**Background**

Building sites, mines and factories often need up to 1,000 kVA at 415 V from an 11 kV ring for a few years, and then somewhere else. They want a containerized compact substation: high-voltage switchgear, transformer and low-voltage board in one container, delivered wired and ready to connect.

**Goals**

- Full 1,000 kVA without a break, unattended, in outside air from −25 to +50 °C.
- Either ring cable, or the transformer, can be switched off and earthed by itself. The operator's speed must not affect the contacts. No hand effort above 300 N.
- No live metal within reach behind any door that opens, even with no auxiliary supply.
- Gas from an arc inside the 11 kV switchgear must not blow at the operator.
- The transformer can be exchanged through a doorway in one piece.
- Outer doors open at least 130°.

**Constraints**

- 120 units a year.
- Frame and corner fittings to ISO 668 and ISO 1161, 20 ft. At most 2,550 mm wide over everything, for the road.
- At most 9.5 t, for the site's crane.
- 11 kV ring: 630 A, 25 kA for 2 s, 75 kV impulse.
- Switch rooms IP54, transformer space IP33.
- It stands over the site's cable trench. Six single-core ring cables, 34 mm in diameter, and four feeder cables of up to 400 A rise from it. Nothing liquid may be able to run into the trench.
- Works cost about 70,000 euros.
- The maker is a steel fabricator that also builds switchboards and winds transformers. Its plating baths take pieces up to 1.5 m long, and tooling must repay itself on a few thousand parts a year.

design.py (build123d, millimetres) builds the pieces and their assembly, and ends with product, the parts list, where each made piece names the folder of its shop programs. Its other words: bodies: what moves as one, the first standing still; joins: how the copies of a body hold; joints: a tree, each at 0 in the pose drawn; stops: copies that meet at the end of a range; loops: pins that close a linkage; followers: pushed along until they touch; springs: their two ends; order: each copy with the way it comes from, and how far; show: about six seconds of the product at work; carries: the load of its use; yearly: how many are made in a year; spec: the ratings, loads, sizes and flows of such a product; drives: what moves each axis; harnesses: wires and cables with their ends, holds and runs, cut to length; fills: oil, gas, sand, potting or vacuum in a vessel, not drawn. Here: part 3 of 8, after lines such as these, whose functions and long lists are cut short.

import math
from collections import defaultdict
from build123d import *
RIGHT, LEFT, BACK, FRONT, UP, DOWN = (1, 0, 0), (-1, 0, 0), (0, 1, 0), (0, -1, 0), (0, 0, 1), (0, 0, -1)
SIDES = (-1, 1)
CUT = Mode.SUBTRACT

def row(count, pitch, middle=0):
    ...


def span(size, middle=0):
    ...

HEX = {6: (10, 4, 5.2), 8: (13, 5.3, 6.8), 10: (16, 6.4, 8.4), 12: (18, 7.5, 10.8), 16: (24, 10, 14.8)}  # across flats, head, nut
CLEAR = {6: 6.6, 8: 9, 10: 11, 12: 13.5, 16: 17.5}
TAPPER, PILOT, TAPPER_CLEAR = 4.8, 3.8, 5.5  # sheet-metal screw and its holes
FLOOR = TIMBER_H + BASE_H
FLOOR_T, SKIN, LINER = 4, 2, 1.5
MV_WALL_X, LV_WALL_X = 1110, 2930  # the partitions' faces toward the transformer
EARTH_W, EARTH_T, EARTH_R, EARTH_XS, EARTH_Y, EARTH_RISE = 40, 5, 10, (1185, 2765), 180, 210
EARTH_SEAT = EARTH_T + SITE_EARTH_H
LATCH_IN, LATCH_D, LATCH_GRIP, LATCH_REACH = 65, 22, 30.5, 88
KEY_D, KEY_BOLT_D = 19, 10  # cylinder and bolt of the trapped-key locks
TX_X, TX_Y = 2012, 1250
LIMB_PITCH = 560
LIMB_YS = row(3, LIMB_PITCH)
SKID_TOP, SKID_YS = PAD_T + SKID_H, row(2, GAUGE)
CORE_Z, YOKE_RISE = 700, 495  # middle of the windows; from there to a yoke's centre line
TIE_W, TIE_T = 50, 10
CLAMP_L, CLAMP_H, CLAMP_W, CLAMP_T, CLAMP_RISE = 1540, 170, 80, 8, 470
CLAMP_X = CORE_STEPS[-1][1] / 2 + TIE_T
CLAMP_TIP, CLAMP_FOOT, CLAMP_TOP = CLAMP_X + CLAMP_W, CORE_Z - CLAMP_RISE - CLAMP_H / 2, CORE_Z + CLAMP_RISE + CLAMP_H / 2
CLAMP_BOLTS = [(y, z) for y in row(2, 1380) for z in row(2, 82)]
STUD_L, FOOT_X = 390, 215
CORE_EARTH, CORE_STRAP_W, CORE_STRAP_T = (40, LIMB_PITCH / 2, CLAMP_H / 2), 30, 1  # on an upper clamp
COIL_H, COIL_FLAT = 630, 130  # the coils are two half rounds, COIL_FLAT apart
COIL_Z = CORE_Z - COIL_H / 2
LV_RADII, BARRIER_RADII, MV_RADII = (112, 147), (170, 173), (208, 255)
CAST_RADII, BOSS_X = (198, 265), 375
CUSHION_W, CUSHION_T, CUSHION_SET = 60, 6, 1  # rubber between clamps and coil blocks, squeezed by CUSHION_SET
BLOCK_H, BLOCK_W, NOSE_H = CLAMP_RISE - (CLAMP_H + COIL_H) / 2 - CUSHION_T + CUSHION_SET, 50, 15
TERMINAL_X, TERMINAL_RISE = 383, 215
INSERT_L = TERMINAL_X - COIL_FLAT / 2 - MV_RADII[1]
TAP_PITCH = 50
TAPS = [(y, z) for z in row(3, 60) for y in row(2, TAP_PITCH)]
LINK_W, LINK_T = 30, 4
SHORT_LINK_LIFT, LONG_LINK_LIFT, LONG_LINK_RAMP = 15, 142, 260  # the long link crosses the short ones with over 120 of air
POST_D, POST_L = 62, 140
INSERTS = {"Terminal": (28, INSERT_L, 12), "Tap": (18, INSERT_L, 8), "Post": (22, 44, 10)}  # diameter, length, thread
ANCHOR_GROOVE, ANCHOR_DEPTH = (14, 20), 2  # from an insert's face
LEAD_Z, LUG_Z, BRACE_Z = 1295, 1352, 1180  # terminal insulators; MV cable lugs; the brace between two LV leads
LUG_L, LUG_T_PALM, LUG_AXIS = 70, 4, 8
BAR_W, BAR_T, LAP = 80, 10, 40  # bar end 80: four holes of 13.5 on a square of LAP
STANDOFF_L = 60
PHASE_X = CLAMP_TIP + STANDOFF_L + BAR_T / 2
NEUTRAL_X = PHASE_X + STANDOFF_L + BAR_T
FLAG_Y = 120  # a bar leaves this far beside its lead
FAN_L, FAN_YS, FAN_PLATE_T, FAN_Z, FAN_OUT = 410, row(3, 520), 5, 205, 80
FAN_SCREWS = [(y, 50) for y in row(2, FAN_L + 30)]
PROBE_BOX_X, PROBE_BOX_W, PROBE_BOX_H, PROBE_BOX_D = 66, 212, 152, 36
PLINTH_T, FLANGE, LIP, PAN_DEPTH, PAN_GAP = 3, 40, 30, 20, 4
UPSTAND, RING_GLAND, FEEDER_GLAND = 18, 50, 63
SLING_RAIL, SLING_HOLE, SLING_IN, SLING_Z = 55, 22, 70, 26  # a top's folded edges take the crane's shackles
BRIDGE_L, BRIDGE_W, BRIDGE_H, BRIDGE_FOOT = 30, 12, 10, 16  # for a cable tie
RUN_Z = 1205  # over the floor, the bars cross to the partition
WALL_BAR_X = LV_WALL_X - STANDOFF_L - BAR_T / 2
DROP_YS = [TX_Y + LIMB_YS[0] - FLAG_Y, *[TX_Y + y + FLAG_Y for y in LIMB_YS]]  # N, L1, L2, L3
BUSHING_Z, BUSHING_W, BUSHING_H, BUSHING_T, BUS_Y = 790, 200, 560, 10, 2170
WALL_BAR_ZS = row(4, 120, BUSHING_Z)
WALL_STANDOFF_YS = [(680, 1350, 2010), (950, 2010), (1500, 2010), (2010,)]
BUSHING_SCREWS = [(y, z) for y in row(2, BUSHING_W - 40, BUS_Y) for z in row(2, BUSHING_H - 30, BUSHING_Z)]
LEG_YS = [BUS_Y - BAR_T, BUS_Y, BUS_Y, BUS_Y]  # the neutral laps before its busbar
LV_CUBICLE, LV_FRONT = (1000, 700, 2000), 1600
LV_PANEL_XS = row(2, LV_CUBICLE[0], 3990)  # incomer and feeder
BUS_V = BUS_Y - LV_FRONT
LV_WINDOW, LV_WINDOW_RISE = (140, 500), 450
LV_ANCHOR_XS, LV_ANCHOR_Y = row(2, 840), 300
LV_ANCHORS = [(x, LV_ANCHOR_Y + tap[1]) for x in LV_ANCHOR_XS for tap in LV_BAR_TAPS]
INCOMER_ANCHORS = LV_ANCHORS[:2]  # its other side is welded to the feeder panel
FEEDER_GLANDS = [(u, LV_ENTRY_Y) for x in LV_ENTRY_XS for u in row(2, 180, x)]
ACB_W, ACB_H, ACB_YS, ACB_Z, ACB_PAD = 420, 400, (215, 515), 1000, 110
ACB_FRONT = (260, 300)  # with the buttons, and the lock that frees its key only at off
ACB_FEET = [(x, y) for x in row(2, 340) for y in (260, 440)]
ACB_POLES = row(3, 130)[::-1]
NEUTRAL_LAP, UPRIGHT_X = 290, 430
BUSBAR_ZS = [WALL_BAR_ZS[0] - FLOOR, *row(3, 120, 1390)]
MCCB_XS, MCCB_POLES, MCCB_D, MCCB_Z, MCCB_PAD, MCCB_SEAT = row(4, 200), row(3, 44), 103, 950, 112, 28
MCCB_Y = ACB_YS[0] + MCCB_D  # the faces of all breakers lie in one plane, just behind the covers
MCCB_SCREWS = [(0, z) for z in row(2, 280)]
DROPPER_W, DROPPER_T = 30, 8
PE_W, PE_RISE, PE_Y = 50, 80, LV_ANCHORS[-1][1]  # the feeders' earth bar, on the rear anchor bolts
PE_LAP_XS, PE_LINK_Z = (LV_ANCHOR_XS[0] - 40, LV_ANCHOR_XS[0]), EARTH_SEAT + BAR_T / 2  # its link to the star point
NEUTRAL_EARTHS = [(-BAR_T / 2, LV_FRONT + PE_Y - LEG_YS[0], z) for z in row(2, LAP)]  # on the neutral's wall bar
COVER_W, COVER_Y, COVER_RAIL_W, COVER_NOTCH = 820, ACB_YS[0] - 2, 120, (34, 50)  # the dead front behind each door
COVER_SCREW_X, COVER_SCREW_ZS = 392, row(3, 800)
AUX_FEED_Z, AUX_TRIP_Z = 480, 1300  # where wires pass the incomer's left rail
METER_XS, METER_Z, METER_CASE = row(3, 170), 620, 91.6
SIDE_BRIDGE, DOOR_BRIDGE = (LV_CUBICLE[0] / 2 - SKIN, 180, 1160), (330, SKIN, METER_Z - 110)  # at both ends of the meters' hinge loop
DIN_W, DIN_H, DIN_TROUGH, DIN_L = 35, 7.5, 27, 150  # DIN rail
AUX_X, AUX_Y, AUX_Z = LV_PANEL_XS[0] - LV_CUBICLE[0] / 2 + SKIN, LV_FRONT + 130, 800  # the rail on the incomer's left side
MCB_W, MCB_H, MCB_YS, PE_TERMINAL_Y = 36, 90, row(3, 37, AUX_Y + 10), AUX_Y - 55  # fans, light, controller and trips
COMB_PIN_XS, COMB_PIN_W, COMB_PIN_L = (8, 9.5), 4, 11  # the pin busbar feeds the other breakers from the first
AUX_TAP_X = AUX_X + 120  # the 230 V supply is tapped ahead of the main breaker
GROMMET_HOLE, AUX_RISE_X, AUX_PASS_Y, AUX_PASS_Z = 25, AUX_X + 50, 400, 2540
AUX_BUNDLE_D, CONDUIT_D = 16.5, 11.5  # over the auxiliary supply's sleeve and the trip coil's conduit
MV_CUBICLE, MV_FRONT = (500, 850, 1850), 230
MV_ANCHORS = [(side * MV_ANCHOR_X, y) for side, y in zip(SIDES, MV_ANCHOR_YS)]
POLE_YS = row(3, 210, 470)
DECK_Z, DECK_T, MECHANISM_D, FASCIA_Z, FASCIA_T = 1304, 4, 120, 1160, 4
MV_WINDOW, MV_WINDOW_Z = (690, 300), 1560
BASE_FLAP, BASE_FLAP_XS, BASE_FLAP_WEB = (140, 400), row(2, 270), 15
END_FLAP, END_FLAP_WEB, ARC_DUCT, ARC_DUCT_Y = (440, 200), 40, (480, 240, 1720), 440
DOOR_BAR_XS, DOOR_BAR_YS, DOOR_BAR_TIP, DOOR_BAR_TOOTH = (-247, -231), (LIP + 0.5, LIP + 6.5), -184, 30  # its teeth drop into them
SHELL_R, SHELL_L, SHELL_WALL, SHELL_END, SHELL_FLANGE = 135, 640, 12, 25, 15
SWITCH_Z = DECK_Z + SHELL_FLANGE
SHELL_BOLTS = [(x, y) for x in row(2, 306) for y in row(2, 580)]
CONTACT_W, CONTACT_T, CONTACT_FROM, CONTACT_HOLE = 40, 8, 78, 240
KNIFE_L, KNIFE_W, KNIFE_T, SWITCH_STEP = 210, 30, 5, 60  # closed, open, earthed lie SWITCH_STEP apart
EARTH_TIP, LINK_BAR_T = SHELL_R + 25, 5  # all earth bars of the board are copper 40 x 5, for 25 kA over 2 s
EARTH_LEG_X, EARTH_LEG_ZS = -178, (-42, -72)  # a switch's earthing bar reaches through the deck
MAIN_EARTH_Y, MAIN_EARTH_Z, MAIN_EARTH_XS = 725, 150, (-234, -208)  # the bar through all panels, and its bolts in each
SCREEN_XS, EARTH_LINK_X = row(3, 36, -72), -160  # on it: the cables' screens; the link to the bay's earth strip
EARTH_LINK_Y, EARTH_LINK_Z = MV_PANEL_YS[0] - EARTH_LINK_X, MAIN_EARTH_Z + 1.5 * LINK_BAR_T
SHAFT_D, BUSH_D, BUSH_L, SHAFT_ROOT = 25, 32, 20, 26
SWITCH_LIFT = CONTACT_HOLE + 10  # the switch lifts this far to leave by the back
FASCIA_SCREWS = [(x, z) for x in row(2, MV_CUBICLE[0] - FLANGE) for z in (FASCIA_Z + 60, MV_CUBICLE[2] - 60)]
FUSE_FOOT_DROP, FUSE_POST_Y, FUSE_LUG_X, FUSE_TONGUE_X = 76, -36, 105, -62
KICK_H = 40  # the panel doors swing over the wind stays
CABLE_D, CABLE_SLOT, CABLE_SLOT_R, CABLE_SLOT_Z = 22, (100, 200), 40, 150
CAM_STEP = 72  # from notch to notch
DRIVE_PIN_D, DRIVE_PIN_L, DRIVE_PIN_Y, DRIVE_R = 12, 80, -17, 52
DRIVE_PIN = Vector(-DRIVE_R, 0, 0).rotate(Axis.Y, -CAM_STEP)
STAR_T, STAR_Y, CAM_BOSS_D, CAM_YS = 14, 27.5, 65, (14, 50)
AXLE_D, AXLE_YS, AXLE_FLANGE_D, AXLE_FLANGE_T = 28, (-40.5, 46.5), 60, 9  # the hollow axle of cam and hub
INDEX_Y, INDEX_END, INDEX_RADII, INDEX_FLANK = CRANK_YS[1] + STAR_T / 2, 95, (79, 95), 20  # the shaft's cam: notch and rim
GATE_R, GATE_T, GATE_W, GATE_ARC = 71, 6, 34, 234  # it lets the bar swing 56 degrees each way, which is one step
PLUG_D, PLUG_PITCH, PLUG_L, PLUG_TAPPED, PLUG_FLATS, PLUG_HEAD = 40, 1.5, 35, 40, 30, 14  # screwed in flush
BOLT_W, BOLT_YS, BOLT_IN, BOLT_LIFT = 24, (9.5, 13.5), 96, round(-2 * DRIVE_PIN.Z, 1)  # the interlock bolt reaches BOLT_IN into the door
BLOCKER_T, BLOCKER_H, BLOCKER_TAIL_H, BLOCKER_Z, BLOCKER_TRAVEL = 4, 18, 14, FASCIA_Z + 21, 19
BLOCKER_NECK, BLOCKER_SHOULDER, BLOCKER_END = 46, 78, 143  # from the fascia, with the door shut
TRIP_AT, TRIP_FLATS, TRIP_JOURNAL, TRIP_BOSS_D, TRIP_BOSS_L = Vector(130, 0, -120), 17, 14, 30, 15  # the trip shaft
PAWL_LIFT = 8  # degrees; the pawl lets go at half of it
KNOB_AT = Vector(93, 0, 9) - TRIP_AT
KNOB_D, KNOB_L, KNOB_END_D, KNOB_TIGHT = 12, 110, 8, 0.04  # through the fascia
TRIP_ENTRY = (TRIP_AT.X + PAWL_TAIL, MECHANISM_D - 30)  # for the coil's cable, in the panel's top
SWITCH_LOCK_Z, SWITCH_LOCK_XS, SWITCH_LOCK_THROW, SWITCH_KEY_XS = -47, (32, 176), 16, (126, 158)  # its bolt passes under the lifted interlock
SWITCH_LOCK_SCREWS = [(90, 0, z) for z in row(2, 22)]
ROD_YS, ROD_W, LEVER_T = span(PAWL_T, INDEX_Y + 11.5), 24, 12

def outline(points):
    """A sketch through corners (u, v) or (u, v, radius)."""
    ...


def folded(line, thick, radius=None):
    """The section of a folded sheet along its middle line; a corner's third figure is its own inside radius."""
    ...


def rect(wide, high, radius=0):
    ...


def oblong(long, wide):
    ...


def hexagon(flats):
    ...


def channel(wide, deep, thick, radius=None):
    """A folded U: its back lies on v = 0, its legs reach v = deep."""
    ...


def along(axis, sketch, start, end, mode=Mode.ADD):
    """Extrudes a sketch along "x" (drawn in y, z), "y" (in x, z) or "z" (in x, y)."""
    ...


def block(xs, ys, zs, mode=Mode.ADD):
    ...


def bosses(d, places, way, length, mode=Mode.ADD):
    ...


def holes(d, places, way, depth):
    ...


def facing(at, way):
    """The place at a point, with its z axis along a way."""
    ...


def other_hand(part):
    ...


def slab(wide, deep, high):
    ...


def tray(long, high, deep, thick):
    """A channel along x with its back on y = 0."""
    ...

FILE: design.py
def clamp_channel():
    along("y", Rot(0, 0, -90) * channel(CLAMP_H, CLAMP_W, CLAMP_T, 10), *span(CLAMP_L))
    holes(CLEAR[16], [(0, y, z) for y, z in CLAMP_BOLTS], RIGHT, CLAMP_T)
    holes(CLEAR[12], [(0, y, 0) for y in LIMB_YS], RIGHT, CLAMP_T)


def make_lower_clamp():
    with BuildPart() as p:
        clamp_channel()
        holes(CLEAR[12], [(FOOT_X - CLAMP_X, y, -CLAMP_H / 2) for y in SKID_YS], UP, CLAMP_T)
    return p.part


def make_upper_clamp():
    with BuildPart() as p:
        clamp_channel()
        holes(6, [CORE_EARTH], DOWN, CLAMP_T)
    return p.part


def make_core_strap():
    """Earths the core at one place, from the upper yoke to its clamp"""
    x, z = CORE_STRAP_T / 2 - TIE_T - CORE_EARTH[0], CORE_STRAP_T / 2
    with BuildPart() as p:
        along("y", folded([(x, -CLAMP_H / 2), (x, z), (CORE_STRAP_W / 2, z)], CORE_STRAP_T), *span(CORE_STRAP_W))
        holes(CLEAR[6], [(0, 0, 0)], UP, CORE_STRAP_T)
    return p.part


def make_clamp_stud():
    with BuildPart() as p:
        bosses(16, [(0, 0, 0)], DOWN, STUD_L)
    return p.part


def make_coil_cushion():
    return slab(CUSHION_W, CLAMP_L, CUSHION_T)


def make_lifting_eye():
    with BuildPart() as p:
        along("x", outline([(-50, 0), (50, 0), (36, 76, 30), (-36, 76, 30)]), *span(12))
        holes(36, [(-6, 0, 42)], RIGHT, 12)
    return p.part


def make_insulator_bracket():
    """A strip along the clamp's edge, with a lug for each phase."""
    with BuildPart() as p:
        block((-CLAMP_T, 0), span(2 * LIMB_PITCH), (0, 16))
        for y in LIMB_YS:
            along("x", Pos(y, 0) * outline([(-30, 0), (30, 0), (30, 70, 10), (-30, 70, 10)]), -CLAMP_T, 0)
        holes(CLEAR[10], [(0, y, LEAD_Z - CLAMP_TOP) for y in LIMB_YS], LEFT, CLAMP_T)
    return p.part


def coil_plan(radius):
    return oblong(COIL_FLAT + 2 * radius, 2 * radius)


def coil_ring(radii, high):
    along("z", coil_plan(radii[1]) - coil_plan(radii[0]), *span(high))


def make_coil_block():
    """Lies along a radius of the coil; its nose enters the gap between the windings and holds the barrier."""
    with BuildPart() as p:
        bosses(2 * CAST_RADII[0] - 1, [(0, 0, 0)], UP, NOSE_H)
        holes(2 * LV_RADII[1] + 1, [(0, 0, 0)], UP, NOSE_H)
        revolve(Plane.XZ * (Pos(sum(BARRIER_RADII) / 2, NOSE_H) * rect(4, 10)), Axis.Z, mode=CUT)
        block((0, CAST_RADII[1]), span(BLOCK_W), (0, NOSE_H), Mode.INTERSECT)
        along("z", Pos((LV_RADII[0] + CAST_RADII[1]) / 2 + 4, 0) * rect(CAST_RADII[1] - LV_RADII[0], BLOCK_W, 6), -BLOCK_H, 0)
    return p.part


def lead_xs():
    """Middle planes of the start and the finish bar in the foil winding."""
    return COIL_FLAT / 2 + LV_RADII[0] + BAR_T / 2, COIL_FLAT / 2 + LV_RADII[1] - BAR_T / 2


def make_lv_coil():
    """Foil between a start and a finish bar"""
    start, finish = lead_xs()
    with BuildPart() as p:
        coil_ring(LV_RADII, COIL_H)
        block((start - 20, start + BAR_T / 2), span(BAR_W), span(COIL_H), CUT)
        block((finish - BAR_T / 2, finish + 20), span(BAR_W), span(COIL_H), CUT)
    return p.part


def lap(at, way):
    """The four bolt places of a bar joint that faces along a way."""
    return [tuple((facing(at, way) * Pos(u, v)).position) for u in row(2, LAP) for v in row(2, LAP)]


def lap_holes(at, way):
    holes(CLEAR[12], lap(Vector(at) - Vector(way) * BAR_T / 2, way), way, BAR_T)


def lead(inner_x, crank, outer_x):
    z = COIL_Z + COIL_H + crank
    along("y", folded([(inner_x, COIL_Z), (inner_x, z), (outer_x, z), (outer_x, LEAD_Z + BAR_W / 2)], BAR_T, 2 * BAR_T), *span(BAR_W))
    holes(CLEAR[10], [(outer_x - BAR_T, 0, BRACE_Z)], RIGHT, 2 * BAR_T)


def make_phase_lead():
    with BuildPart() as p:
        lead(lead_xs()[0], 47, PHASE_X)
        block(span(BAR_T, PHASE_X), (0, FLAG_Y + BAR_W / 2), span(BAR_W, LEAD_Z))
        holes(CLEAR[10], [(PHASE_X - BAR_T, 0, LEAD_Z)], RIGHT, 2 * BAR_T)
        lap_holes((PHASE_X, FLAG_Y, LEAD_Z), RIGHT)
    return p.part


def make_neutral_lead():
    with BuildPart() as p:
        lead(lead_xs()[1], 20, NEUTRAL_X)
        lap_holes((NEUTRAL_X, 0, LEAD_Z), RIGHT)
    return p.part


def make_star_bar():
    ys = [LIMB_YS[0] - FLAG_Y, *LIMB_YS]
    with BuildPart() as p:
        block(span(BAR_T), (ys[0] - BAR_W / 2, ys[-1] + BAR_W / 2), span(BAR_W))
        for y in ys:
            lap_holes((0, y, 0), RIGHT)
    return p.part


def make_barrier():
    with BuildPart() as p:
        coil_ring(BARRIER_RADII, COIL_H - 2 * (NOSE_H - 5))
    return p.part


def make_mv_winding():
    """Discs of strip; their ends and taps come out on a flat under the inserts"""
    with BuildPart() as p:
        coil_ring(MV_RADII, COIL_H - 60)
        block((INSERT_L - TERMINAL_X, INSERT_L - TERMINAL_X + 10), span(TAP_PITCH + 22), span(COIL_H - 60))
    return p.part


def coil_inserts():
    return {"Terminal": [(-TERMINAL_X, 0, end * TERMINAL_RISE) for end in SIDES], "Tap": [(-TERMINAL_X, y, z) for y, z in TAPS]}


def make_mv_casting():
    inside = [make_mv_winding(), *[facing(at, LEFT) * insert_body(kind) for kind, places in coil_inserts().items() for at in places]]
    with BuildPart() as p:
        along("z", coil_plan(CAST_RADII[1]), *span(COIL_H))
        along("z", outline([(-270, 160), (-BOSS_X, 65, 15), (-BOSS_X, -65, 15), (-270, -160)]), *span(COIL_H))
        fillet([e for f in p.faces().filter_by(Plane.XY) for e in f.edges()], 5)
        along("z", coil_plan(CAST_RADII[0]), *span(COIL_H), CUT)
        add(inside, mode=CUT)
    return p.part


def insert_body(kind):
    """Knurled, and grooved so that the resin holds it; its face is z = 0."""
    d, long, thread = INSERTS[kind]
    with BuildPart() as p:
        bosses(d - 2 * ANCHOR_DEPTH, [(0, 0, 0)], DOWN, long)
        bosses(d, [(0, 0, 0)], DOWN, ANCHOR_GROOVE[0])
        bosses(d, [(0, 0, -long)], UP, long - ANCHOR_GROOVE[1])
    return p.part


def insert(kind):
    thread = INSERTS[kind][2]
    with BuildPart() as p:
        add(insert_body(kind))
        holes(thread, [(0, 0, 0)], DOWN, 2 * thread + 2)
    return p.part


def make_terminal_insert():
    return insert("Terminal")


def make_tap_insert():
    return insert("Tap")


def make_post_insert():
    return insert("Post")


def post_ends():
    return [facing((0, 0, 0), DOWN), facing((0, 0, POST_L), UP)]


def make_post_insulator():
    r, inserts = POST_D / 2, [end * insert_body("Post") for end in post_ends()]
    ribs = [point for z in row(5, 21, POST_L / 2) for point in ((r, z - 8), (r - 10, z - 3), (r - 10, z + 3), (r, z + 8))]
    with BuildPart() as p:
        revolve(Plane.XZ * outline([(0, 0), (r, 0, 2), *ribs, (r, POST_L, 2), (0, POST_L)]), Axis.Z)
        add(inserts, mode=CUT)
    return p.part


def make_tap_link():
    with BuildPart() as p:
        along("x", oblong(TAP_PITCH + 24, 24), -LINK_T, 0)
        holes(CLEAR[8], [(0, y, 0) for y in row(2, TAP_PITCH)], LEFT, LINK_T)
    return p.part


def delta_link(limbs, lift, ramp):
    """A sleeved bar from one coil's upper terminal to another's lower one, cranked clear of the coils."""
    x, z = math.hypot(limbs * LIMB_PITCH, 2 * TERMINAL_RISE) / 2, LINK_T / 2
    half = [(x + 18, z), (x - 45, z), (x - 45 - ramp, z + lift)]
    with BuildPart() as p:
        along("y", folded(half + [(-u, v) for u, v in half[::-1]], LINK_T), *span(LINK_W))
        along("z", oblong(2 * x + 36, LINK_W), 0, lift + LINK_T, Mode.INTERSECT)
        holes(CLEAR[12], [(side * x, 0, 0) for side in SIDES], UP, LINK_T)
    return p.part


def make_short_delta_link():
    return delta_link(1, SHORT_LINK_LIFT, SHORT_LINK_LIFT)


def make_long_delta_link():
    return delta_link(2, LONG_LINK_LIFT, LONG_LINK_RAMP)


def make_mv_riser():
    zs = (CORE_Z + TERMINAL_RISE - LEAD_Z, LUG_Z - LEAD_Z)
    with BuildPart() as p:
        along("x", Pos(0, sum(zs) / 2) * Rot(0, 0, 90) * oblong(zs[1] - zs[0] + LINK_W, LINK_W), -LINK_T, 0)
        holes(CLEAR[12], [(0, 0, z) for z in zs], LEFT, LINK_T)
        holes(CLEAR[10], [(0, 0, 0)], LEFT, LINK_T)
    return p.part


def make_cable_lug():
    """lug M12 for 50 mm2, as crimped: the palm lies on z = 0, the barrel points along +x."""
    with BuildPart() as p:
        along("z", Pos(9, 0) * rect(46, 26, 10), 0, LUG_T_PALM)
        bosses(15, [(22, 0, LUG_AXIS)], RIGHT, LUG_L - 22)
        holes(13, [(0, 0, 0)], UP, LUG_T_PALM)
    return p.part


def make_standoff():
    with BuildPart() as p:
        revolve(Plane.XZ * outline([(0, 0), (22, 0), (25, 12), (19, 20), (19, STANDOFF_L - 20), (25, STANDOFF_L - 12), (22, STANDOFF_L),
                                    (0, STANDOFF_L)]), Axis.Z)
        holes(10, [(0, 0, 0), (0, 0, STANDOFF_L - 22)], UP, 22)
    return p.part


def make_bar_bolt():
    with BuildPart() as p:
        bosses(29, [(0, 0, 0)], UP, 3)
        along("z", hexagon(HEX[12][0]), 3, 3 + HEX[12][1])
        bosses(12, [(0, 0, 0)], DOWN, 32)
    return p.part


def make_pressure_plate():
    """Tapped; it spreads the four bolts' force over a bar joint."""
    with BuildPart() as p:
        along("z", rect(70, 70, 8), 0, 10)
        holes(12, lap((0, 0, 0), UP), UP, 10)
    return p.part


def fan_taps():
    return [(0, y + u, z) for y in FAN_YS for u, z in FAN_SCREWS]


def make_fan_plate():
    middle = CORE_Z - CLAMP_RISE - FAN_Z
    with BuildPart() as p:
        block((0, FAN_PLATE_T), span(2 * FAN_YS[-1] + FAN_L + 60), span(CLAMP_H - 6, middle))
        for y in FAN_YS:
            along("x", Pos(y, middle) * rect(FAN_L - 20, 124, 10), 0, FAN_PLATE_T, CUT)
        holes(6, fan_taps(), RIGHT, FAN_PLATE_T)
    return p.part


def make_coil_fan_case():
    """Cross-flow fan: it draws from the side and blows up at the coil's foot. z = 0 is its axis."""
    with BuildPart() as p:
        along("y", outline([(0, -72), (155, -72), (155, 70), (120, 106), (0, 106)]), *span(FAN_L))
        along("y", outline([(2, -70), (160, -70), (160, 40), (153, 40), (153, 69), (119, 104), (65, 104), (65, 120), (2, 120)]), *span(FAN_L - 4),
              CUT)
        block((0, 2), span(FAN_L + 50), (-25, 80))
        with Locations([(154, 0, z) for z in row(8, 12, -15)] + [(x, 0, 105) for x in row(4, 12, 33)]):  # wire guards
            Box(2, FAN_L, 2)
        bosses(92, [(FAN_OUT, -FAN_L / 2, 0)], FRONT, 34)  # motor
        bosses(92, [(FAN_OUT, FAN_L / 2, 0)], BACK, 12)  # bearing cap
        holes(76, [(FAN_OUT, -FAN_L / 2 - 34, 0), (FAN_OUT, FAN_L / 2 + 6, 0)], BACK, 6)
        bosses(40, [(FAN_OUT, -FAN_L / 2 - 40, 0), (FAN_OUT, FAN_L / 2 + 6, 0)], BACK, 12)
        bosses(10, [(x, -FAN_L / 2, z) for x in row(2, 110, FAN_OUT) for z in row(2, 110)], FRONT, 3)  # screw heads on the end plate
        bosses(8, [(FAN_OUT, -FAN_L / 2, 0), (FAN_OUT, FAN_L / 2 - 14, 0)], BACK, 14)
        holes(CLEAR[6], [(0, y, z) for y, z in FAN_SCREWS], RIGHT, 2)
    return p.part


def make_coil_fan_rotor():
    long = FAN_L - 5
    with BuildPart() as p:
        bosses(112, [(0, -long / 2, 0), (0, long / 2 - 4, 0)], BACK, 4)
        with Locations([Rot(0, 20 * i, 0) * Pos(47, 0, 0) * Rot(0, 30, 0) for i in range(18)]):
            Box(14, long - 4, 1)
        holes(8.1, [(0, -long / 2, 0)], BACK, long)
    return p.part


def make_probe_box_bar():
    with BuildPart() as p:
        block((-PROBE_BOX_W / 2, CLAMP_X + CLAMP_T - PROBE_BOX_X), (-5, 0), span(60))
        holes(CLEAR[6], [(x, 0, 0) for x in row(2, 120)], FRONT, 5)
    return p.part


def make_probe_box():
    with BuildPart() as p:
        along("y", rect(PROBE_BOX_W - 2, PROBE_BOX_H - 2, 13), -PROBE_BOX_D, 0)
        for ys in ((-PROBE_BOX_D, 3 - PROBE_BOX_D), (4 - PROBE_BOX_D, 0)):  # lid and case, with the seam between them
            along("y", rect(PROBE_BOX_W, PROBE_BOX_H, 14), *ys)
        bosses(9, [(x, -PROBE_BOX_D, z) for x in row(2, PROBE_BOX_W - 22) for z in row(2, PROBE_BOX_H - 22)], FRONT, 3)  # the lid's screws
        holes(6, [(x, 0, 0) for x in row(2, 120)], FRONT, 10)
    return p.part


def make_rating_plate():
    with BuildPart() as p:
        along("y", rect(PROBE_BOX_W - 40, PROBE_BOX_H - 28, 5), -1, 0)
    return p.part


# ---------------------------------------------------------------- cubicles
def inner_height(size):
    return size[2] - PLINTH_T - SKIN


def back_screws(size):
    return row(5, 400) if size == MV_CUBICLE else row(2, inner_height(size) - 600)


def cubicle_side(size):
    """A right side about its middle height, with a lipped front flange and a rear flange."""
    deep, t = size[1], SKIN / 2
    along("z", folded([(t - FLANGE, LIP), (t - FLANGE, t), (-t, t), (-t, deep - 3 * t), (-28, deep - 3 * t)], SKIN), *span(inner_height(size)))
    holes(PILOT, [(-17, deep, z) for z in back_screws(size)], FRONT, 2 * SKIN)


def cubicle_back(size):
    """Its long edges are folded outward."""
    along("z", Pos(0, -SKIN) * channel(size[0] - 2 * SKIN, UPSTAND, SKIN), *span(inner_height(size)))
    holes(TAPPER_CLEAR, [(x, 0, z) for x in row(2, size[0] - 34) for z in back_screws(size)], FRONT, SKIN)


def cubicle_top(size):
    """Its front and rear edges are folded up, and pierced for slings."""
    with BuildPart() as p:
        along("x", Pos(0, -SKIN / 2) * channel(size[1], SLING_RAIL, SKIN), *span(size[0]))
        holes(SLING_HOLE, [(x, -size[1] / 2, SLING_Z) for x in row(2, size[0] - 2 * SLING_IN)], BACK, size[1])
    return p.part


def relief_flap(size, web, thick):
    """The slits round a flap that hangs on two webs of one edge, and bends open about them."""
    u, v = size[0] / 2, size[1] / 2
    return folded([(-u, -v - thick), (-u, v), (u, v), (u, -v - thick)], thick) + Pos(0, -v) * oblong(size[0] - thick - 2 * web, thick)

def make_tie_bridge():
    """Spot welded by its feet; the bundle lies along its back."""
    x, z = BRIDGE_L / 2, LINER / 2
    half = [(x + BRIDGE_H + BRIDGE_FOOT, z), (x + BRIDGE_H, z), (x, BRIDGE_H - z)]
    with BuildPart() as p:
        along("y", folded(half + [(-u, v) for u, v in half[::-1]], LINER), *span(BRIDGE_W))
    return p.part


def entry_seal(gland):
    """A membrane grommet that stays shut until a cable is pushed through it."""
    r = gland / 2 + 0.15
    with BuildPart() as p:
        revolve(Plane.XZ * outline([(0, 14), (r - 14, 14), (r - 4, 3), (r + 5, 3), (r + 5, 0), (r, 0), (r, -PLINTH_T), (r + 1, -PLINTH_T),
                                    (r - 0.5, -9), (r - 4, -9), (r - 4, 0), (r - 15, 12), (0, 12)]), Axis.Z)
    return p.part


def make_ring_cable_seal():
    return entry_seal(RING_GLAND)


def make_feeder_cable_seal():
    return entry_seal(FEEDER_GLAND)


def make_slot_grommet():
    with BuildPart() as p:
        for grown, low, high, mode in ((5, 0, 3, Mode.ADD), (0, -SKIN, 0, Mode.ADD), (1, -SKIN - 3, -SKIN, Mode.ADD), (-4, -SKIN - 3, 3, CUT)):
            along("x", rect(*(size + 2 * grown for size in CABLE_SLOT), CABLE_SLOT_R + grown), low, high, mode)
    return p.part


def cubicle_base(size, anchors, gland=0, glands=()):
    with BuildPart() as p:
        block(span(size[0]), (0, size[1]), (0, PLINTH_T))
        holes(CLEAR[10], [(x, y, 0) for x, y in anchors], UP, PLINTH_T)
        if glands:
            holes(gland + 0.3, [(x, y, 0) for x, y in glands], UP, PLINTH_T)
    return p.part


def door_width(size):
    return size[0] - 2 * (FLANGE + PAN_GAP)


def pan(wide, high):
    """A door folded on four sides, with relieved corners."""
    relief = 4 * SKIN + 1
    along("z", channel(wide, PAN_DEPTH, SKIN), *span(high - relief))
    tray(wide - relief, high, PAN_DEPTH, SKIN)


# ---------------------------------------------------------------- LV bars and board
def drop_line(i):
    """From the transformer's terminal across the bay and down the partition."""
    start, end = (NEUTRAL_X + 2 * BAR_T if i == 0 else PHASE_X + BAR_T), WALL_BAR_X - BAR_T - TX_X
    return [(start, LEAD_Z + BAR_W / 2), (start, RUN_Z), (end, RUN_Z), (end, WALL_BAR_ZS[i] - FLOOR - BAR_W / 2)]


def drop_bar(i):
    line = drop_line(i)
    with BuildPart() as p:
        along("y", folded(line, BAR_T), *span(BAR_W))
        lap_holes((line[0][0], 0, LEAD_Z), RIGHT)
        lap_holes((line[-1][0], 0, WALL_BAR_ZS[i] - FLOOR), RIGHT)
    return p.part


def make_drop_bar_n():
    return drop_bar(0)


def make_drop_bar_l1():
    return drop_bar(1)


def make_drop_bar_l2():
    return drop_bar(2)


def make_drop_bar_l3():
    return drop_bar(3)


def wall_line(i):
    """Along the partition, then through it into the incomer; drawn from its bend."""
    return [(0, DROP_YS[i] - LEG_YS[i] - BAR_W / 2), (0, 0), (LV_PANEL_XS[0] + [NEUTRAL_LAP, *ACB_POLES][i] - WALL_BAR_X + BAR_W / 2, 0)]


def wall_bar(i):
    line = wall_line(i)
    with BuildPart() as p:
        along("z", folded(line, BAR_T), *span(BAR_W))
        lap_holes((0, line[0][1] + BAR_W / 2, 0), RIGHT)
        lap_holes((line[-1][0] - BAR_W / 2, 0, 0), BACK)
        holes(CLEAR[10], [(-BAR_T, y - LEG_YS[i], 0) for y in WALL_STANDOFF_YS[i]], RIGHT, 2 * BAR_T)
        if i < 2:
            holes(6, aux_tap(), BACK, BAR_T)
        if i == 0:
            holes(10, NEUTRAL_EARTHS, RIGHT, BAR_T)
    return p.part


def aux_tap():
    return [(AUX_TAP_X - WALL_BAR_X, -BAR_T / 2, 0)]


def make_wall_bar_n():
    return wall_bar(0)


def make_wall_bar_l1():
    return wall_bar(1)


def make_wall_bar_l2():
    return wall_bar(2)


def make_wall_bar_l3():
    return wall_bar(3)


def make_bushing_plate():
    with BuildPart() as p:
        along("x", rect(BUSHING_W, BUSHING_H, 8), -BUSHING_T, 0)
        for y, z in zip(LEG_YS, WALL_BAR_ZS):
            along("x", Pos(y - BUS_Y, z - BUSHING_Z) * rect(BAR_T + 2, BAR_W + 6, 4), -BUSHING_T, 0, CUT)
        holes(TAPPER_CLEAR, [(0, y - BUS_Y, z - BUSHING_Z) for y, z in BUSHING_SCREWS], LEFT, BUSHING_T)
    return p.part


def make_bar_trunk():
    """One of the two halves round the bars between partition and incomer."""
    half = LV_WINDOW[0] / 2 + LINER
    with BuildPart() as p:
        along("x", Pos(-half, 0) * Rot(0, 0, -90) * channel(LV_WINDOW[1] + 2 * LINER, half, LINER), 0,
              LV_PANEL_XS[0] - LV_CUBICLE[0] / 2 - LV_WALL_X - SKIN)
    return p.part


def make_incomer_base():
    return cubicle_base(LV_CUBICLE, INCOMER_ANCHORS)


def make_feeder_base():
    return cubicle_base(LV_CUBICLE, LV_ANCHORS, FEEDER_GLAND, FEEDER_GLANDS)  # gland hole M63


def lv_level(z):
    """A height over the floor, counted from the middle of a side."""
    return z - PLINTH_T - inner_height(LV_CUBICLE) / 2


def lv_side(*windows):
    """With a window for the bars below (-1) or above (1) its middle."""
    with BuildPart() as p:
        cubicle_side(LV_CUBICLE)
        for end in windows:
            along("x", Pos(BUS_V, end * LV_WINDOW_RISE) * rect(*LV_WINDOW, 10), -SKIN, 0, CUT)
            block((-SKIN, 0), span(PE_W + 2, PE_Y), span(BAR_T + 2, -end * lv_level(PE_LINK_Z)), CUT)
    return p.part


def make_lv_side():
    return lv_side(*SIDES)


def make_lv_end_side():
    return lv_side()


def make_lv_entry_side():
    """It is fitted turned over, with its window low."""
    return lv_side(1)


def make_feeder_top():
    return cubicle_top(LV_CUBICLE)


def make_incomer_top():
    with BuildPart() as p:
        add(cubicle_top(LV_CUBICLE))
        holes(GROMMET_HOLE, [(AUX_RISE_X - LV_PANEL_XS[0], AUX_Y - LV_FRONT - LV_CUBICLE[1] / 2, -SKIN / 2)], UP, SKIN)
    return p.part


def grommet(bundle):
    """It seals round a sleeve or conduit, and grips it."""
    r, bore = GROMMET_HOLE / 2, bundle / 2
    with BuildPart() as p:
        revolve(Plane.XZ * outline([(bore, 3), (r + 4, 3), (r + 4, 0), (r, 0), (r, -SKIN), (r + 1, -SKIN), (r - 0.5, -8), (bore, -8)]), Axis.Z)
    return p.part


def make_grommet():
    return grommet(AUX_BUNDLE_D)


def make_small_grommet():
    return grommet(CONDUIT_D)


def make_din_rail():
    """DIN rail 35 x 7.5, plain, for spot welding."""
    half = [(DIN_H - 0.5, DIN_W / 2), (DIN_H - 0.5, DIN_TROUGH / 2 - 0.5), (0.5, DIN_TROUGH / 2 - 0.5)]
    with BuildPart() as p:
        along("y", folded(half + [(x, -z) for x, z in half[::-1]], 1, 0.8), *span(DIN_L))
    return p.part


def din_foot(wide):
    """DIN foot: its hook and its sprung catch reach behind the rail's lips; x = 0 is the lips' front face."""
    for end in SIDES:
        corners = [(0, 0.1), (-1.2, 0.1), (-1.2, -1), (-2.2, -1), (-5, 1), (-5, 5), (0, 5)]
        along("y", outline([(x, end * (DIN_W / 2 + z)) for x, z in corners]), *span(wide))


def comb_pins(middle=0, mode=Mode.ADD):
    for y in row(2, MCB_W / 2, middle):
        block(COMB_PIN_XS, span(COMB_PIN_W, y), (-MCB_H / 2, COMB_PIN_L - MCB_H / 2), mode)


def make_auxiliary_breaker():
    with BuildPart() as p:
        block((0, 44), span(MCB_W), span(MCB_H))
        block((44, 64), span(MCB_W), span(45))
        block((64, 74), span(MCB_W - 6), (2, 10))
        din_foot(MCB_W)
        comb_pins(mode=CUT)
    return p.part


def make_pin_busbar():
    """Drawn from the middle of the first breaker."""
    ys = [y - MCB_YS[0] for y in MCB_YS]
    with BuildPart() as p:
        block((0, 13), (-MCB_W / 2, ys[-1] + MCB_W / 2), (-MCB_H / 2 - 16, -MCB_H / 2))
        for y in ys:
            comb_pins(y)
    return p.part


def make_earth_terminal():
    with BuildPart() as p:
        block((0, 40), span(12), span(60))
        din_foot(12)
    return p.part


def make_lv_back():
    with BuildPart() as p:
        cubicle_back(LV_CUBICLE)
    return p.part


def lv_door():
    pan(door_width(LV_CUBICLE), inner_height(LV_CUBICLE) - 2 * PAN_GAP)
    holes(LATCH_D + 0.3, [(LATCH_IN - door_width(LV_CUBICLE) / 2, 0, 0)], BACK, SKIN)


def make_incomer_door():
    with BuildPart() as p:
        lv_door()
        for x in METER_XS:
            block(span(92, x), (0, SKIN), span(92, METER_Z), CUT)  # cutout 96
    return p.part


def make_feeder_door():
    with BuildPart() as p:
        lv_door()
    return p.part


def make_meter():
    with BuildPart() as p:
        along("y", rect(96, 96, 3), -6, 0)
        block(span(80), (-6, -4), span(80), CUT)
        block(span(METER_CASE), (0, 60), span(METER_CASE))  # meter 96
    return p.part


def make_meter_clip():
    """The sprung frame that is pushed on from behind the door."""
    with BuildPart() as p:
        along("y", rect(102, 102, 3), SKIN, 16)
        block(span(METER_CASE), (0, 16), span(METER_CASE), CUT)
    return p.part


def make_breaker_shelf():
    with BuildPart() as p:
        along("x", Pos(350, 0) * Rot(0, 0, 180) * channel(260, 28, PLINTH_T), *span(LV_CUBICLE[0] - 2 * SKIN))
        holes(CLEAR[10], [(x, y, 0) for x, y in ACB_FEET], DOWN, PLINTH_T)
    return p.part


def acb_pads():
    return [(x, BUS_V - 1.5 * BAR_T, end * ACB_PAD) for x in ACB_POLES for end in SIDES]


def make_main_breaker():
    with BuildPart() as p:
        block(span(ACB_W), ACB_YS, span(ACB_H))
        along("y", rect(*ACB_FRONT, 12), ACB_YS[0] - 50, ACB_YS[0])
        bosses(28, [(x, ACB_YS[0] - 50, 40) for x in row(2, 60)], FRONT, 4)
        bosses(KEY_D, [(0, ACB_YS[0] - 50, 100)], FRONT, 10)
        for x, y, z in acb_pads():
            block(span(BAR_W, x), (ACB_YS[1], y), span(BAR_W, z))
        holes(12, [at for pad in acb_pads() for at in lap(pad, BACK)], FRONT, 28)
        holes(10, [(x, y, -ACB_H / 2) for x, y in ACB_FEET], UP, 22)
    return p.part


def riser_pitch(i):
    return ACB_Z - ACB_PAD - WALL_BAR_ZS[i] + FLOOR


def riser(i):
    with BuildPart() as p:
        Box(BAR_W, BAR_T, riser_pitch(i) + BAR_W)
        for z in row(2, riser_pitch(i)):
            lap_holes((0, 0, z), BACK)
    return p.part


def make_long_riser():
    return riser(1)


def make_middle_riser():
    return riser(2)


def make_short_riser():
    return riser(3)


def make_current_transformer():
    with BuildPart() as p:
        along("z", rect(122, 56, 10), *span(44))
        block(span(BAR_W + 0.6), (-BAR_T / 2, BAR_T / 2 + 0.6), span(44), CUT)  # CT window for bar 80x10
        holes(6, [(0, 0, 0)], BACK, 28)
    return p.part


def busbar(i):
    """Drawn from the middle of the incomer."""
    start, pitch = [NEUTRAL_LAP, *ACB_POLES][i], LV_CUBICLE[0]
    with BuildPart() as p:
        block((start - BAR_W / 2, pitch + UPRIGHT_X + 30), span(BAR_T), span(BAR_W))
        lap_holes((start, 0, 0), BACK)
        holes(CLEAR[10], [(UPRIGHT_X + x, -BAR_T / 2, 0) for x in (0, pitch)], BACK, BAR_T)
        holes(10, busbar_taps(i), BACK, BAR_T)
    return p.part


def busbar_taps(i):
    return [(LV_CUBICLE[0] + x + [0, *MCCB_POLES][i], -BAR_T / 2, 0) for x in MCCB_XS]


def make_busbar_n():
    return busbar(0)


def make_busbar_l1():
    return busbar(1)


def make_busbar_l2():
    return busbar(2)


def make_busbar_l3():
    return busbar(3)


def make_busbar_upright():
    with BuildPart() as p:
        along("z", channel(70, 30, PLINTH_T), PLINTH_T, LV_CUBICLE[2] - SKIN)
        holes(CLEAR[10], [(0, 0, z) for z in BUSBAR_ZS], BACK, PLINTH_T)
    return p.part


def feeder_plate_taps():
    return [(x + u, 0, z) for x in MCCB_XS for u, z in MCCB_SCREWS]


def make_feeder_plate():
    with BuildPart() as p:
        tray(LV_CUBICLE[0] - 2 * SKIN, 330, 28, PLINTH_T)
        holes(6, feeder_plate_taps(), BACK, PLINTH_T)
    return p.part


def mccb_terminals():
    return [(x, -MCCB_SEAT, end * MCCB_PAD) for x in MCCB_POLES for end in SIDES]


def make_feeder_breaker():
    with BuildPart() as p:
        block(span(140), (-MCCB_D, 0), span(257))
        block(span(30), (-3, 0), span(300))
        for x, y, z in mccb_terminals():
            block(span(34, x), (-MCCB_D, y), span(40, z), CUT)
        block(span(24), (-MCCB_D, -70), span(64), CUT)
        bosses(8, [(-12, -85, 0)], RIGHT, 24)
        holes(10, mccb_terminals(), BACK, 22)
        holes(CLEAR[6], [(x, 0, z) for x, z in MCCB_SCREWS], FRONT, 3)
    return p.part


def make_breaker_toggle():
    with BuildPart() as p:
        along("x", Pos(-26, 0) * oblong(70, 18), *span(23.6))
        holes(8.1, [(-12, 0, 0)], RIGHT, 24)
    return p.part


def dropper(i):
    """From a busbar forward and down to a feeder breaker."""
    rear, front, top, foot = BUS_V - (BAR_T + DROPPER_T) / 2, MCCB_Y - MCCB_SEAT - DROPPER_T / 2, BUSBAR_ZS[i], MCCB_Z + MCCB_PAD
    with BuildPart() as p:
        along("x", folded([(rear, top + 15), (rear, top - 55), (front, top - 55), (front, foot - 15)], DROPPER_T, 1.5 * DROPPER_T), *span(DROPPER_W))
        holes(CLEAR[10], [(0, rear - DROPPER_T, top), (0, front - DROPPER_T, foot)], BACK, 2 * DROPPER_T)
    return p.part


def make_dropper_l1():
    return dropper(1)


def make_dropper_l2():
    return dropper(2)


def make_dropper_l3():
    return dropper(3)


def pe_line():
    x, z = LV_ANCHOR_XS[1], BAR_T / 2
    half = [(x + 20, z), (x - 45, z), (x - 45 - PE_RISE, z + PE_RISE)]
    return half + [(-u, v) for u, v in half[:0:-1]] + [(PE_LAP_XS[0] - 20, z)]


def pe_holes():
    return [(x, 0, 0) for x in LV_ANCHOR_XS] + [(x, 0, PE_RISE) for x in row(4, 160)]


def make_pe_bar():
    with BuildPart() as p:
        along("y", folded(pe_line(), BAR_T), *span(PE_W))
        holes(CLEAR[10], pe_holes(), UP, BAR_T)
        holes(10, [(PE_LAP_XS[0], 0, 0)], UP, BAR_T)
    return p.part


def pe_link_holes():
    return [(LV_PANEL_XS[1] + x, 0, PE_LINK_Z - BAR_T / 2) for x in PE_LAP_XS]


def make_pe_link():
    """From the bay's earth strip through partition and incomer to the feeders' earth bar"""
    with BuildPart() as p:
        block((EARTH_XS[1] - 20, LV_PANEL_XS[1] + PE_LAP_XS[1] + 20), span(PE_W), span(BAR_T, PE_LINK_Z))
        holes(CLEAR[10], pe_link_holes(), UP, BAR_T)
        holes(CLEAR[12], [(EARTH_XS[1], 0, EARTH_SEAT)], UP, BAR_T)
    return p.part


def make_pe_packer():
    """Between the earth bar's foot and the link"""
    with BuildPart() as p:
        block(span(2 * LAP, LV_PANEL_XS[1] + sum(PE_LAP_XS) / 2), span(PE_W), (PLINTH_T + BAR_T, EARTH_SEAT))
        holes(CLEAR[10], pe_link_holes(), DOWN, EARTH_SEAT)
    return p.part


def neutral_link_line():
    x, z = WALL_BAR_X - BAR_T, EARTH_SEAT + 1.5 * BAR_T
    return [(EARTH_XS[1] - 20, z), (x, z), (x, BUSBAR_ZS[0] + BAR_W / 2)]


def neutral_link_holes():
    return [(WALL_BAR_X - 1.5 * BAR_T, 0, BUSBAR_ZS[0] + z) for x, y, z in NEUTRAL_EARTHS]


def make_neutral_link():
    """Earths the star point, at this one place"""
    with BuildPart() as p:
        along("y", folded(neutral_link_line(), BAR_T), *span(PE_W))
        holes(CLEAR[10], neutral_link_holes(), RIGHT, BAR_T)
        holes(CLEAR[12], [(EARTH_XS[1], 0, EARTH_SEAT + BAR_T)], UP, BAR_T)
    return p.part


def cover_rail(*notches):
    """Welded to a side by its edge; wires pass it in the notches."""
    edge = LV_CUBICLE[0] / 2 - SKIN
    with BuildPart() as p:
        block((edge - COVER_RAIL_W, edge), (0, SKIN), span(inner_height(LV_CUBICLE)))
        holes(PILOT, [(COVER_SCREW_X, 0, z) for z in COVER_SCREW_ZS], BACK, SKIN)
        for z in notches:
            along("y", Pos(edge, z) * rect(2 * COVER_NOTCH[0], COVER_NOTCH[1], 12), 0, SKIN, CUT)
    return p.part


def make_cover_rail():
    return cover_rail()


def make_left_cover_rail():
    """It is fitted turned over."""
    return cover_rail(*[-lv_level(z - FLOOR) for z in (AUX_FEED_Z, AUX_TRIP_Z)])


def make_right_cover_rail():
    return cover_rail(lv_level(SIDE_BRIDGE[2]))


def dead_front():
    """Shuts all live metal off from the opened door; its long edges are folded forward."""
    along("z", Rot(0, 0, 180) * channel(COVER_W, UPSTAND, SKIN), *span(inner_height(LV_CUBICLE) - 4))
    holes(TAPPER_CLEAR, [(side * COVER_SCREW_X, 0, z) for side in SIDES for z in COVER_SCREW_ZS], FRONT, SKIN)


def make_incomer_cover():
    with BuildPart() as p:
        dead_front()
        along("y", Pos(0, lv_level(ACB_Z)) * rect(*(size + 4 for size in ACB_FRONT), 14), -SKIN, 0, CUT)
    return p.part


def make_feeder_cover():
    with BuildPart() as p:
        dead_front()
        for x in MCCB_XS:
            along("y", Pos(x, lv_level(MCCB_Z)) * rect(100, 90, 4), -SKIN, 0, CUT)
    return p.part


# ---------------------------------------------------------------- MV panels
def mv_level(z):
    """A height over the floor, counted from the middle of a side."""
    return z - PLINTH_T - inner_height(MV_CUBICLE) / 2


def panel_base(*glands):
    """Its front edge is folded up under the door."""
    wide = door_width(MV_CUBICLE)
    with BuildPart() as p:
        add(cubicle_base(MV_CUBICLE, MV_ANCHORS, *glands))
        for x in BASE_FLAP_XS:
            along("z", Pos(x, POLE_YS[1]) * relief_flap(BASE_FLAP, BASE_FLAP_WEB, PLINTH_T), 0, PLINTH_T, CUT)
        block(span(wide + 2 * PAN_GAP), (0, 3 * PLINTH_T), (0, PLINTH_T), CUT)
        along("x", folded([(PLINTH_T / 2, KICK_H), (PLINTH_T / 2, PLINTH_T / 2), (KICK_H, PLINTH_T / 2)], PLINTH_T), *span(wide))
    return p.part


def make_ring_panel_base():
    """Not magnetic, as each phase passes through a hole of its own."""
    return panel_base(RING_GLAND, [(0, y) for y in POLE_YS])  # gland hole M50


def make_fuse_panel_base():
    return panel_base()


def mv_side(window=True, earth_bar=True):
    with BuildPart() as p:
        cubicle_side(MV_CUBICLE)
        if window:
            along("x", Pos(POLE_YS[1], mv_level(MV_WINDOW_Z)) * rect(*MV_WINDOW, 40), -SKIN, 0, CUT)
        else:
            along("x", Pos(ARC_DUCT_Y, mv_level(MV_WINDOW_Z)) * Rot(0, 0, 180) * relief_flap(END_FLAP, END_FLAP_WEB, SKIN), -SKIN, 0, CUT)
        if earth_bar:
            block((-SKIN, 0), span(CONTACT_W + 2, MAIN_EARTH_Y), span(LINK_BAR_T + 2, mv_level(MAIN_EARTH_Z + LINK_BAR_T / 2)), CUT)
        holes(PILOT, [(-FLANGE / 2, 0, mv_level(z)) for x, z in FASCIA_SCREWS[:2]], BACK, SKIN)
    return p.part


def make_mv_side_right():
    return mv_side()


def make_mv_side_left():
    return other_hand(mv_side())


def make_mv_end_left():
    return other_hand(mv_side(window=False))


def make_mv_end_right():
    return mv_side(earth_bar=False)


def make_arc_duct():
    """Leads the busbar chambers' flap down through the floor; x = 0 is the end of the board."""
    wide, deep, high = ARC_DUCT
    with BuildPart() as p:
        along("z", Pos(-deep, 0) * Rot(0, 0, -90) * channel(wide, deep, PLINTH_T), 0, high)
    return p.part


def make_arc_duct_lid():
    return slab(ARC_DUCT[1], ARC_DUCT[0], PLINTH_T)


def make_mv_window_cover():
    return slab(SKIN, MV_WINDOW[0] + 30, MV_WINDOW[1] + 30)


def make_mv_top():
    with BuildPart() as p:
        add(cubicle_top(MV_CUBICLE))
        hatch = Pos(0, (STAR_Y + INDEX_Y - MV_CUBICLE[1]) / 2) * Rot(0, 0, 90) * oblong(INDEX_Y - STAR_Y + PLUG_D + 1, PLUG_D + 1)
        along("z", hatch, *span(SKIN), CUT)  # plungers, springs and plugs go in here
    return p.part


def make_fuse_panel_top():
    with BuildPart() as p:
        add(make_mv_top())
        holes(GROMMET_HOLE, [(TRIP_ENTRY[0], TRIP_ENTRY[1] - MV_CUBICLE[1] / 2, -SKIN / 2)], UP, SKIN)
    return p.part


def make_ring_panel_back():
    with BuildPart() as p:
        cubicle_back(MV_CUBICLE)
    return p.part


def make_fuse_panel_back():
    with BuildPart() as p:
        cubicle_back(MV_CUBICLE)
        along("y", Pos(FUSE_LUG_X, mv_level(CABLE_SLOT_Z)) * rect(*CABLE_SLOT, CABLE_SLOT_R), -SKIN, 0, CUT)
        block(span(CONTACT_W + 2, EARTH_LINK_X), (-SKIN, 0), span(LINK_BAR_T + 2, mv_level(EARTH_LINK_Z)), CUT)
    return p.part


def deck_taps():
    return [(x, y, 0) for x, y in SHELL_BOLTS]


def make_switch_deck():
    with BuildPart() as p:
        block(span(MV_CUBICLE[0] - 2 * SKIN), (MECHANISM_D - POLE_YS[1], MV_CUBICLE[1] - 3 * SKIN - POLE_YS[1]), (-DECK_T, 0))
        along("z", rect(2 * SHELL_R + 4, SHELL_L + 8, 4), -DECK_T, 0, CUT)
        holes(8, deck_taps(), DOWN, DECK_T)
        block(span(LINK_BAR_T + 3, EARTH_LEG_X), span(CONTACT_W + 4, MAIN_EARTH_Y - POLE_YS[1]), (-DECK_T, 0), CUT)
    return p.part


def bolt_slot(z):
    block(span(BOLT_W + 1), (BOLT_YS[0] - 0.5, BOLT_YS[1] + 0.5), span(2 * SKIN, z), CUT)


def make_mechanism_wall():
    """Back and floor of the mechanism chamber."""
    y, z = MECHANISM_D - SKIN / 2, FASCIA_Z + SKIN / 2
    with BuildPart() as p:
        along("x", folded([(LIP + 2, z), (y, z), (y, MV_CUBICLE[2] - SKIN)], SKIN), *span(MV_CUBICLE[0] - 2 * SKIN))
        block(span(door_width(MV_CUBICLE)), (0, LIP + 2), span(SKIN, z))
        bolt_slot(z)
        block((-MV_CUBICLE[0] / 2, DOOR_BAR_TIP + 1), (LIP, DOOR_BAR_YS[1] + 0.5), span(2 * SKIN, z), CUT)
        block(span(BLOCKER_T + 1), (0, BLOCKER_NECK + 2), span(2 * SKIN, z), CUT)
        block(span(BLOCKER_T + 1), span(2 * SKIN, y), span(BLOCKER_TAIL_H + 0.6, BLOCKER_Z), CUT)
        along("y", Pos(0, SWITCH_Z + SWITCH_LIFT / 2) * Rot(0, 0, 90) * oblong(SWITCH_LIFT + SHAFT_D + 5, SHAFT_D + 5), y - SKIN, y + SKIN, CUT)
    return p.part


def make_trip_wall():
    """The fuse panel's mechanism wall, which the trip shaft and the earther's rod pass."""
    with BuildPart() as p:
        add(make_mechanism_wall())
        holes(TRIP_FLATS + 5, [TRIP_AT + Vector(0, MECHANISM_D, SWITCH_Z)], FRONT, SKIN)
        block((-150, -18), (ROD_YS[0] - 0.5, ROD_YS[1] + 0.5), (FASCIA_Z, FASCIA_Z + SKIN), CUT)
    return p.part


def curved_slot(pin, swing, wide):
    """For a pin that turns clockwise from one end of it to the other."""
    start = math.degrees(math.atan2(pin.Z, pin.X))
    with BuildSketch() as slot:
        SlotArc(Edge.make_circle(pin.length, start_angle=start - swing, end_angle=start), wide)
    return slot.sketch


def fascia_plate(tripped=False):
    """It carries the axle and the guide, and so takes the plunger's thrust off the shaft."""
    with BuildPart() as p:
        block(span(MV_CUBICLE[0] - 4), (-FASCIA_T, 0), (FASCIA_Z, MV_CUBICLE[2]))
        holes(AXLE_D, [(0, 0, SWITCH_Z)], FRONT, FASCIA_T)
        along("y", Pos(0, SWITCH_Z) * curved_slot(DRIVE_PIN, 2 * CAM_STEP, DRIVE_PIN_D + 1), -FASCIA_T, 0, CUT)
        block(span(BLOCKER_T + 1), (-FASCIA_T, 0), span(BLOCKER_H + 1, BLOCKER_Z), CUT)
        if tripped:
            along("y", Pos(TRIP_AT.X, SWITCH_Z + TRIP_AT.Z) * curved_slot(KNOB_AT, PAWL_LIFT, KNOB_D + 0.2), -FASCIA_T, 0, CUT)
            holes(KEY_D + 0.3, [(x, 0, SWITCH_Z + SWITCH_LOCK_Z) for x in SWITCH_KEY_XS], FRONT, FASCIA_T)
            holes(TAPPER_CLEAR, [(x, y, SWITCH_Z + SWITCH_LOCK_Z + z) for x, y, z in SWITCH_LOCK_SCREWS], FRONT, FASCIA_T)
        holes(TAPPER_CLEAR, [(x, 0, z) for x, z in FASCIA_SCREWS], FRONT, FASCIA_T)
    return p.part


def position_ticks():
    """Closed, open and earthed: the pin in the shaft's end points at one of them."""
    return [[Vector(0, -FASCIA_T, GATE_R + r).rotate(Axis.Y, i * SWITCH_STEP) + Vector(0, 0, SWITCH_Z) for r in (8, 28)] for i in range(3)]


def engraved(plate):
    with BuildPart() as p:
        add(plate)
        for tick in position_ticks():
            along("y", folded([(end.X, end.Z) for end in tick], 0.4), -FASCIA_T, 0.3 - FASCIA_T, CUT)
    return p.part


def make_fascia():
    return engraved(fascia_plate())


def make_trip_fascia():
    return engraved(fascia_plate(tripped=True))
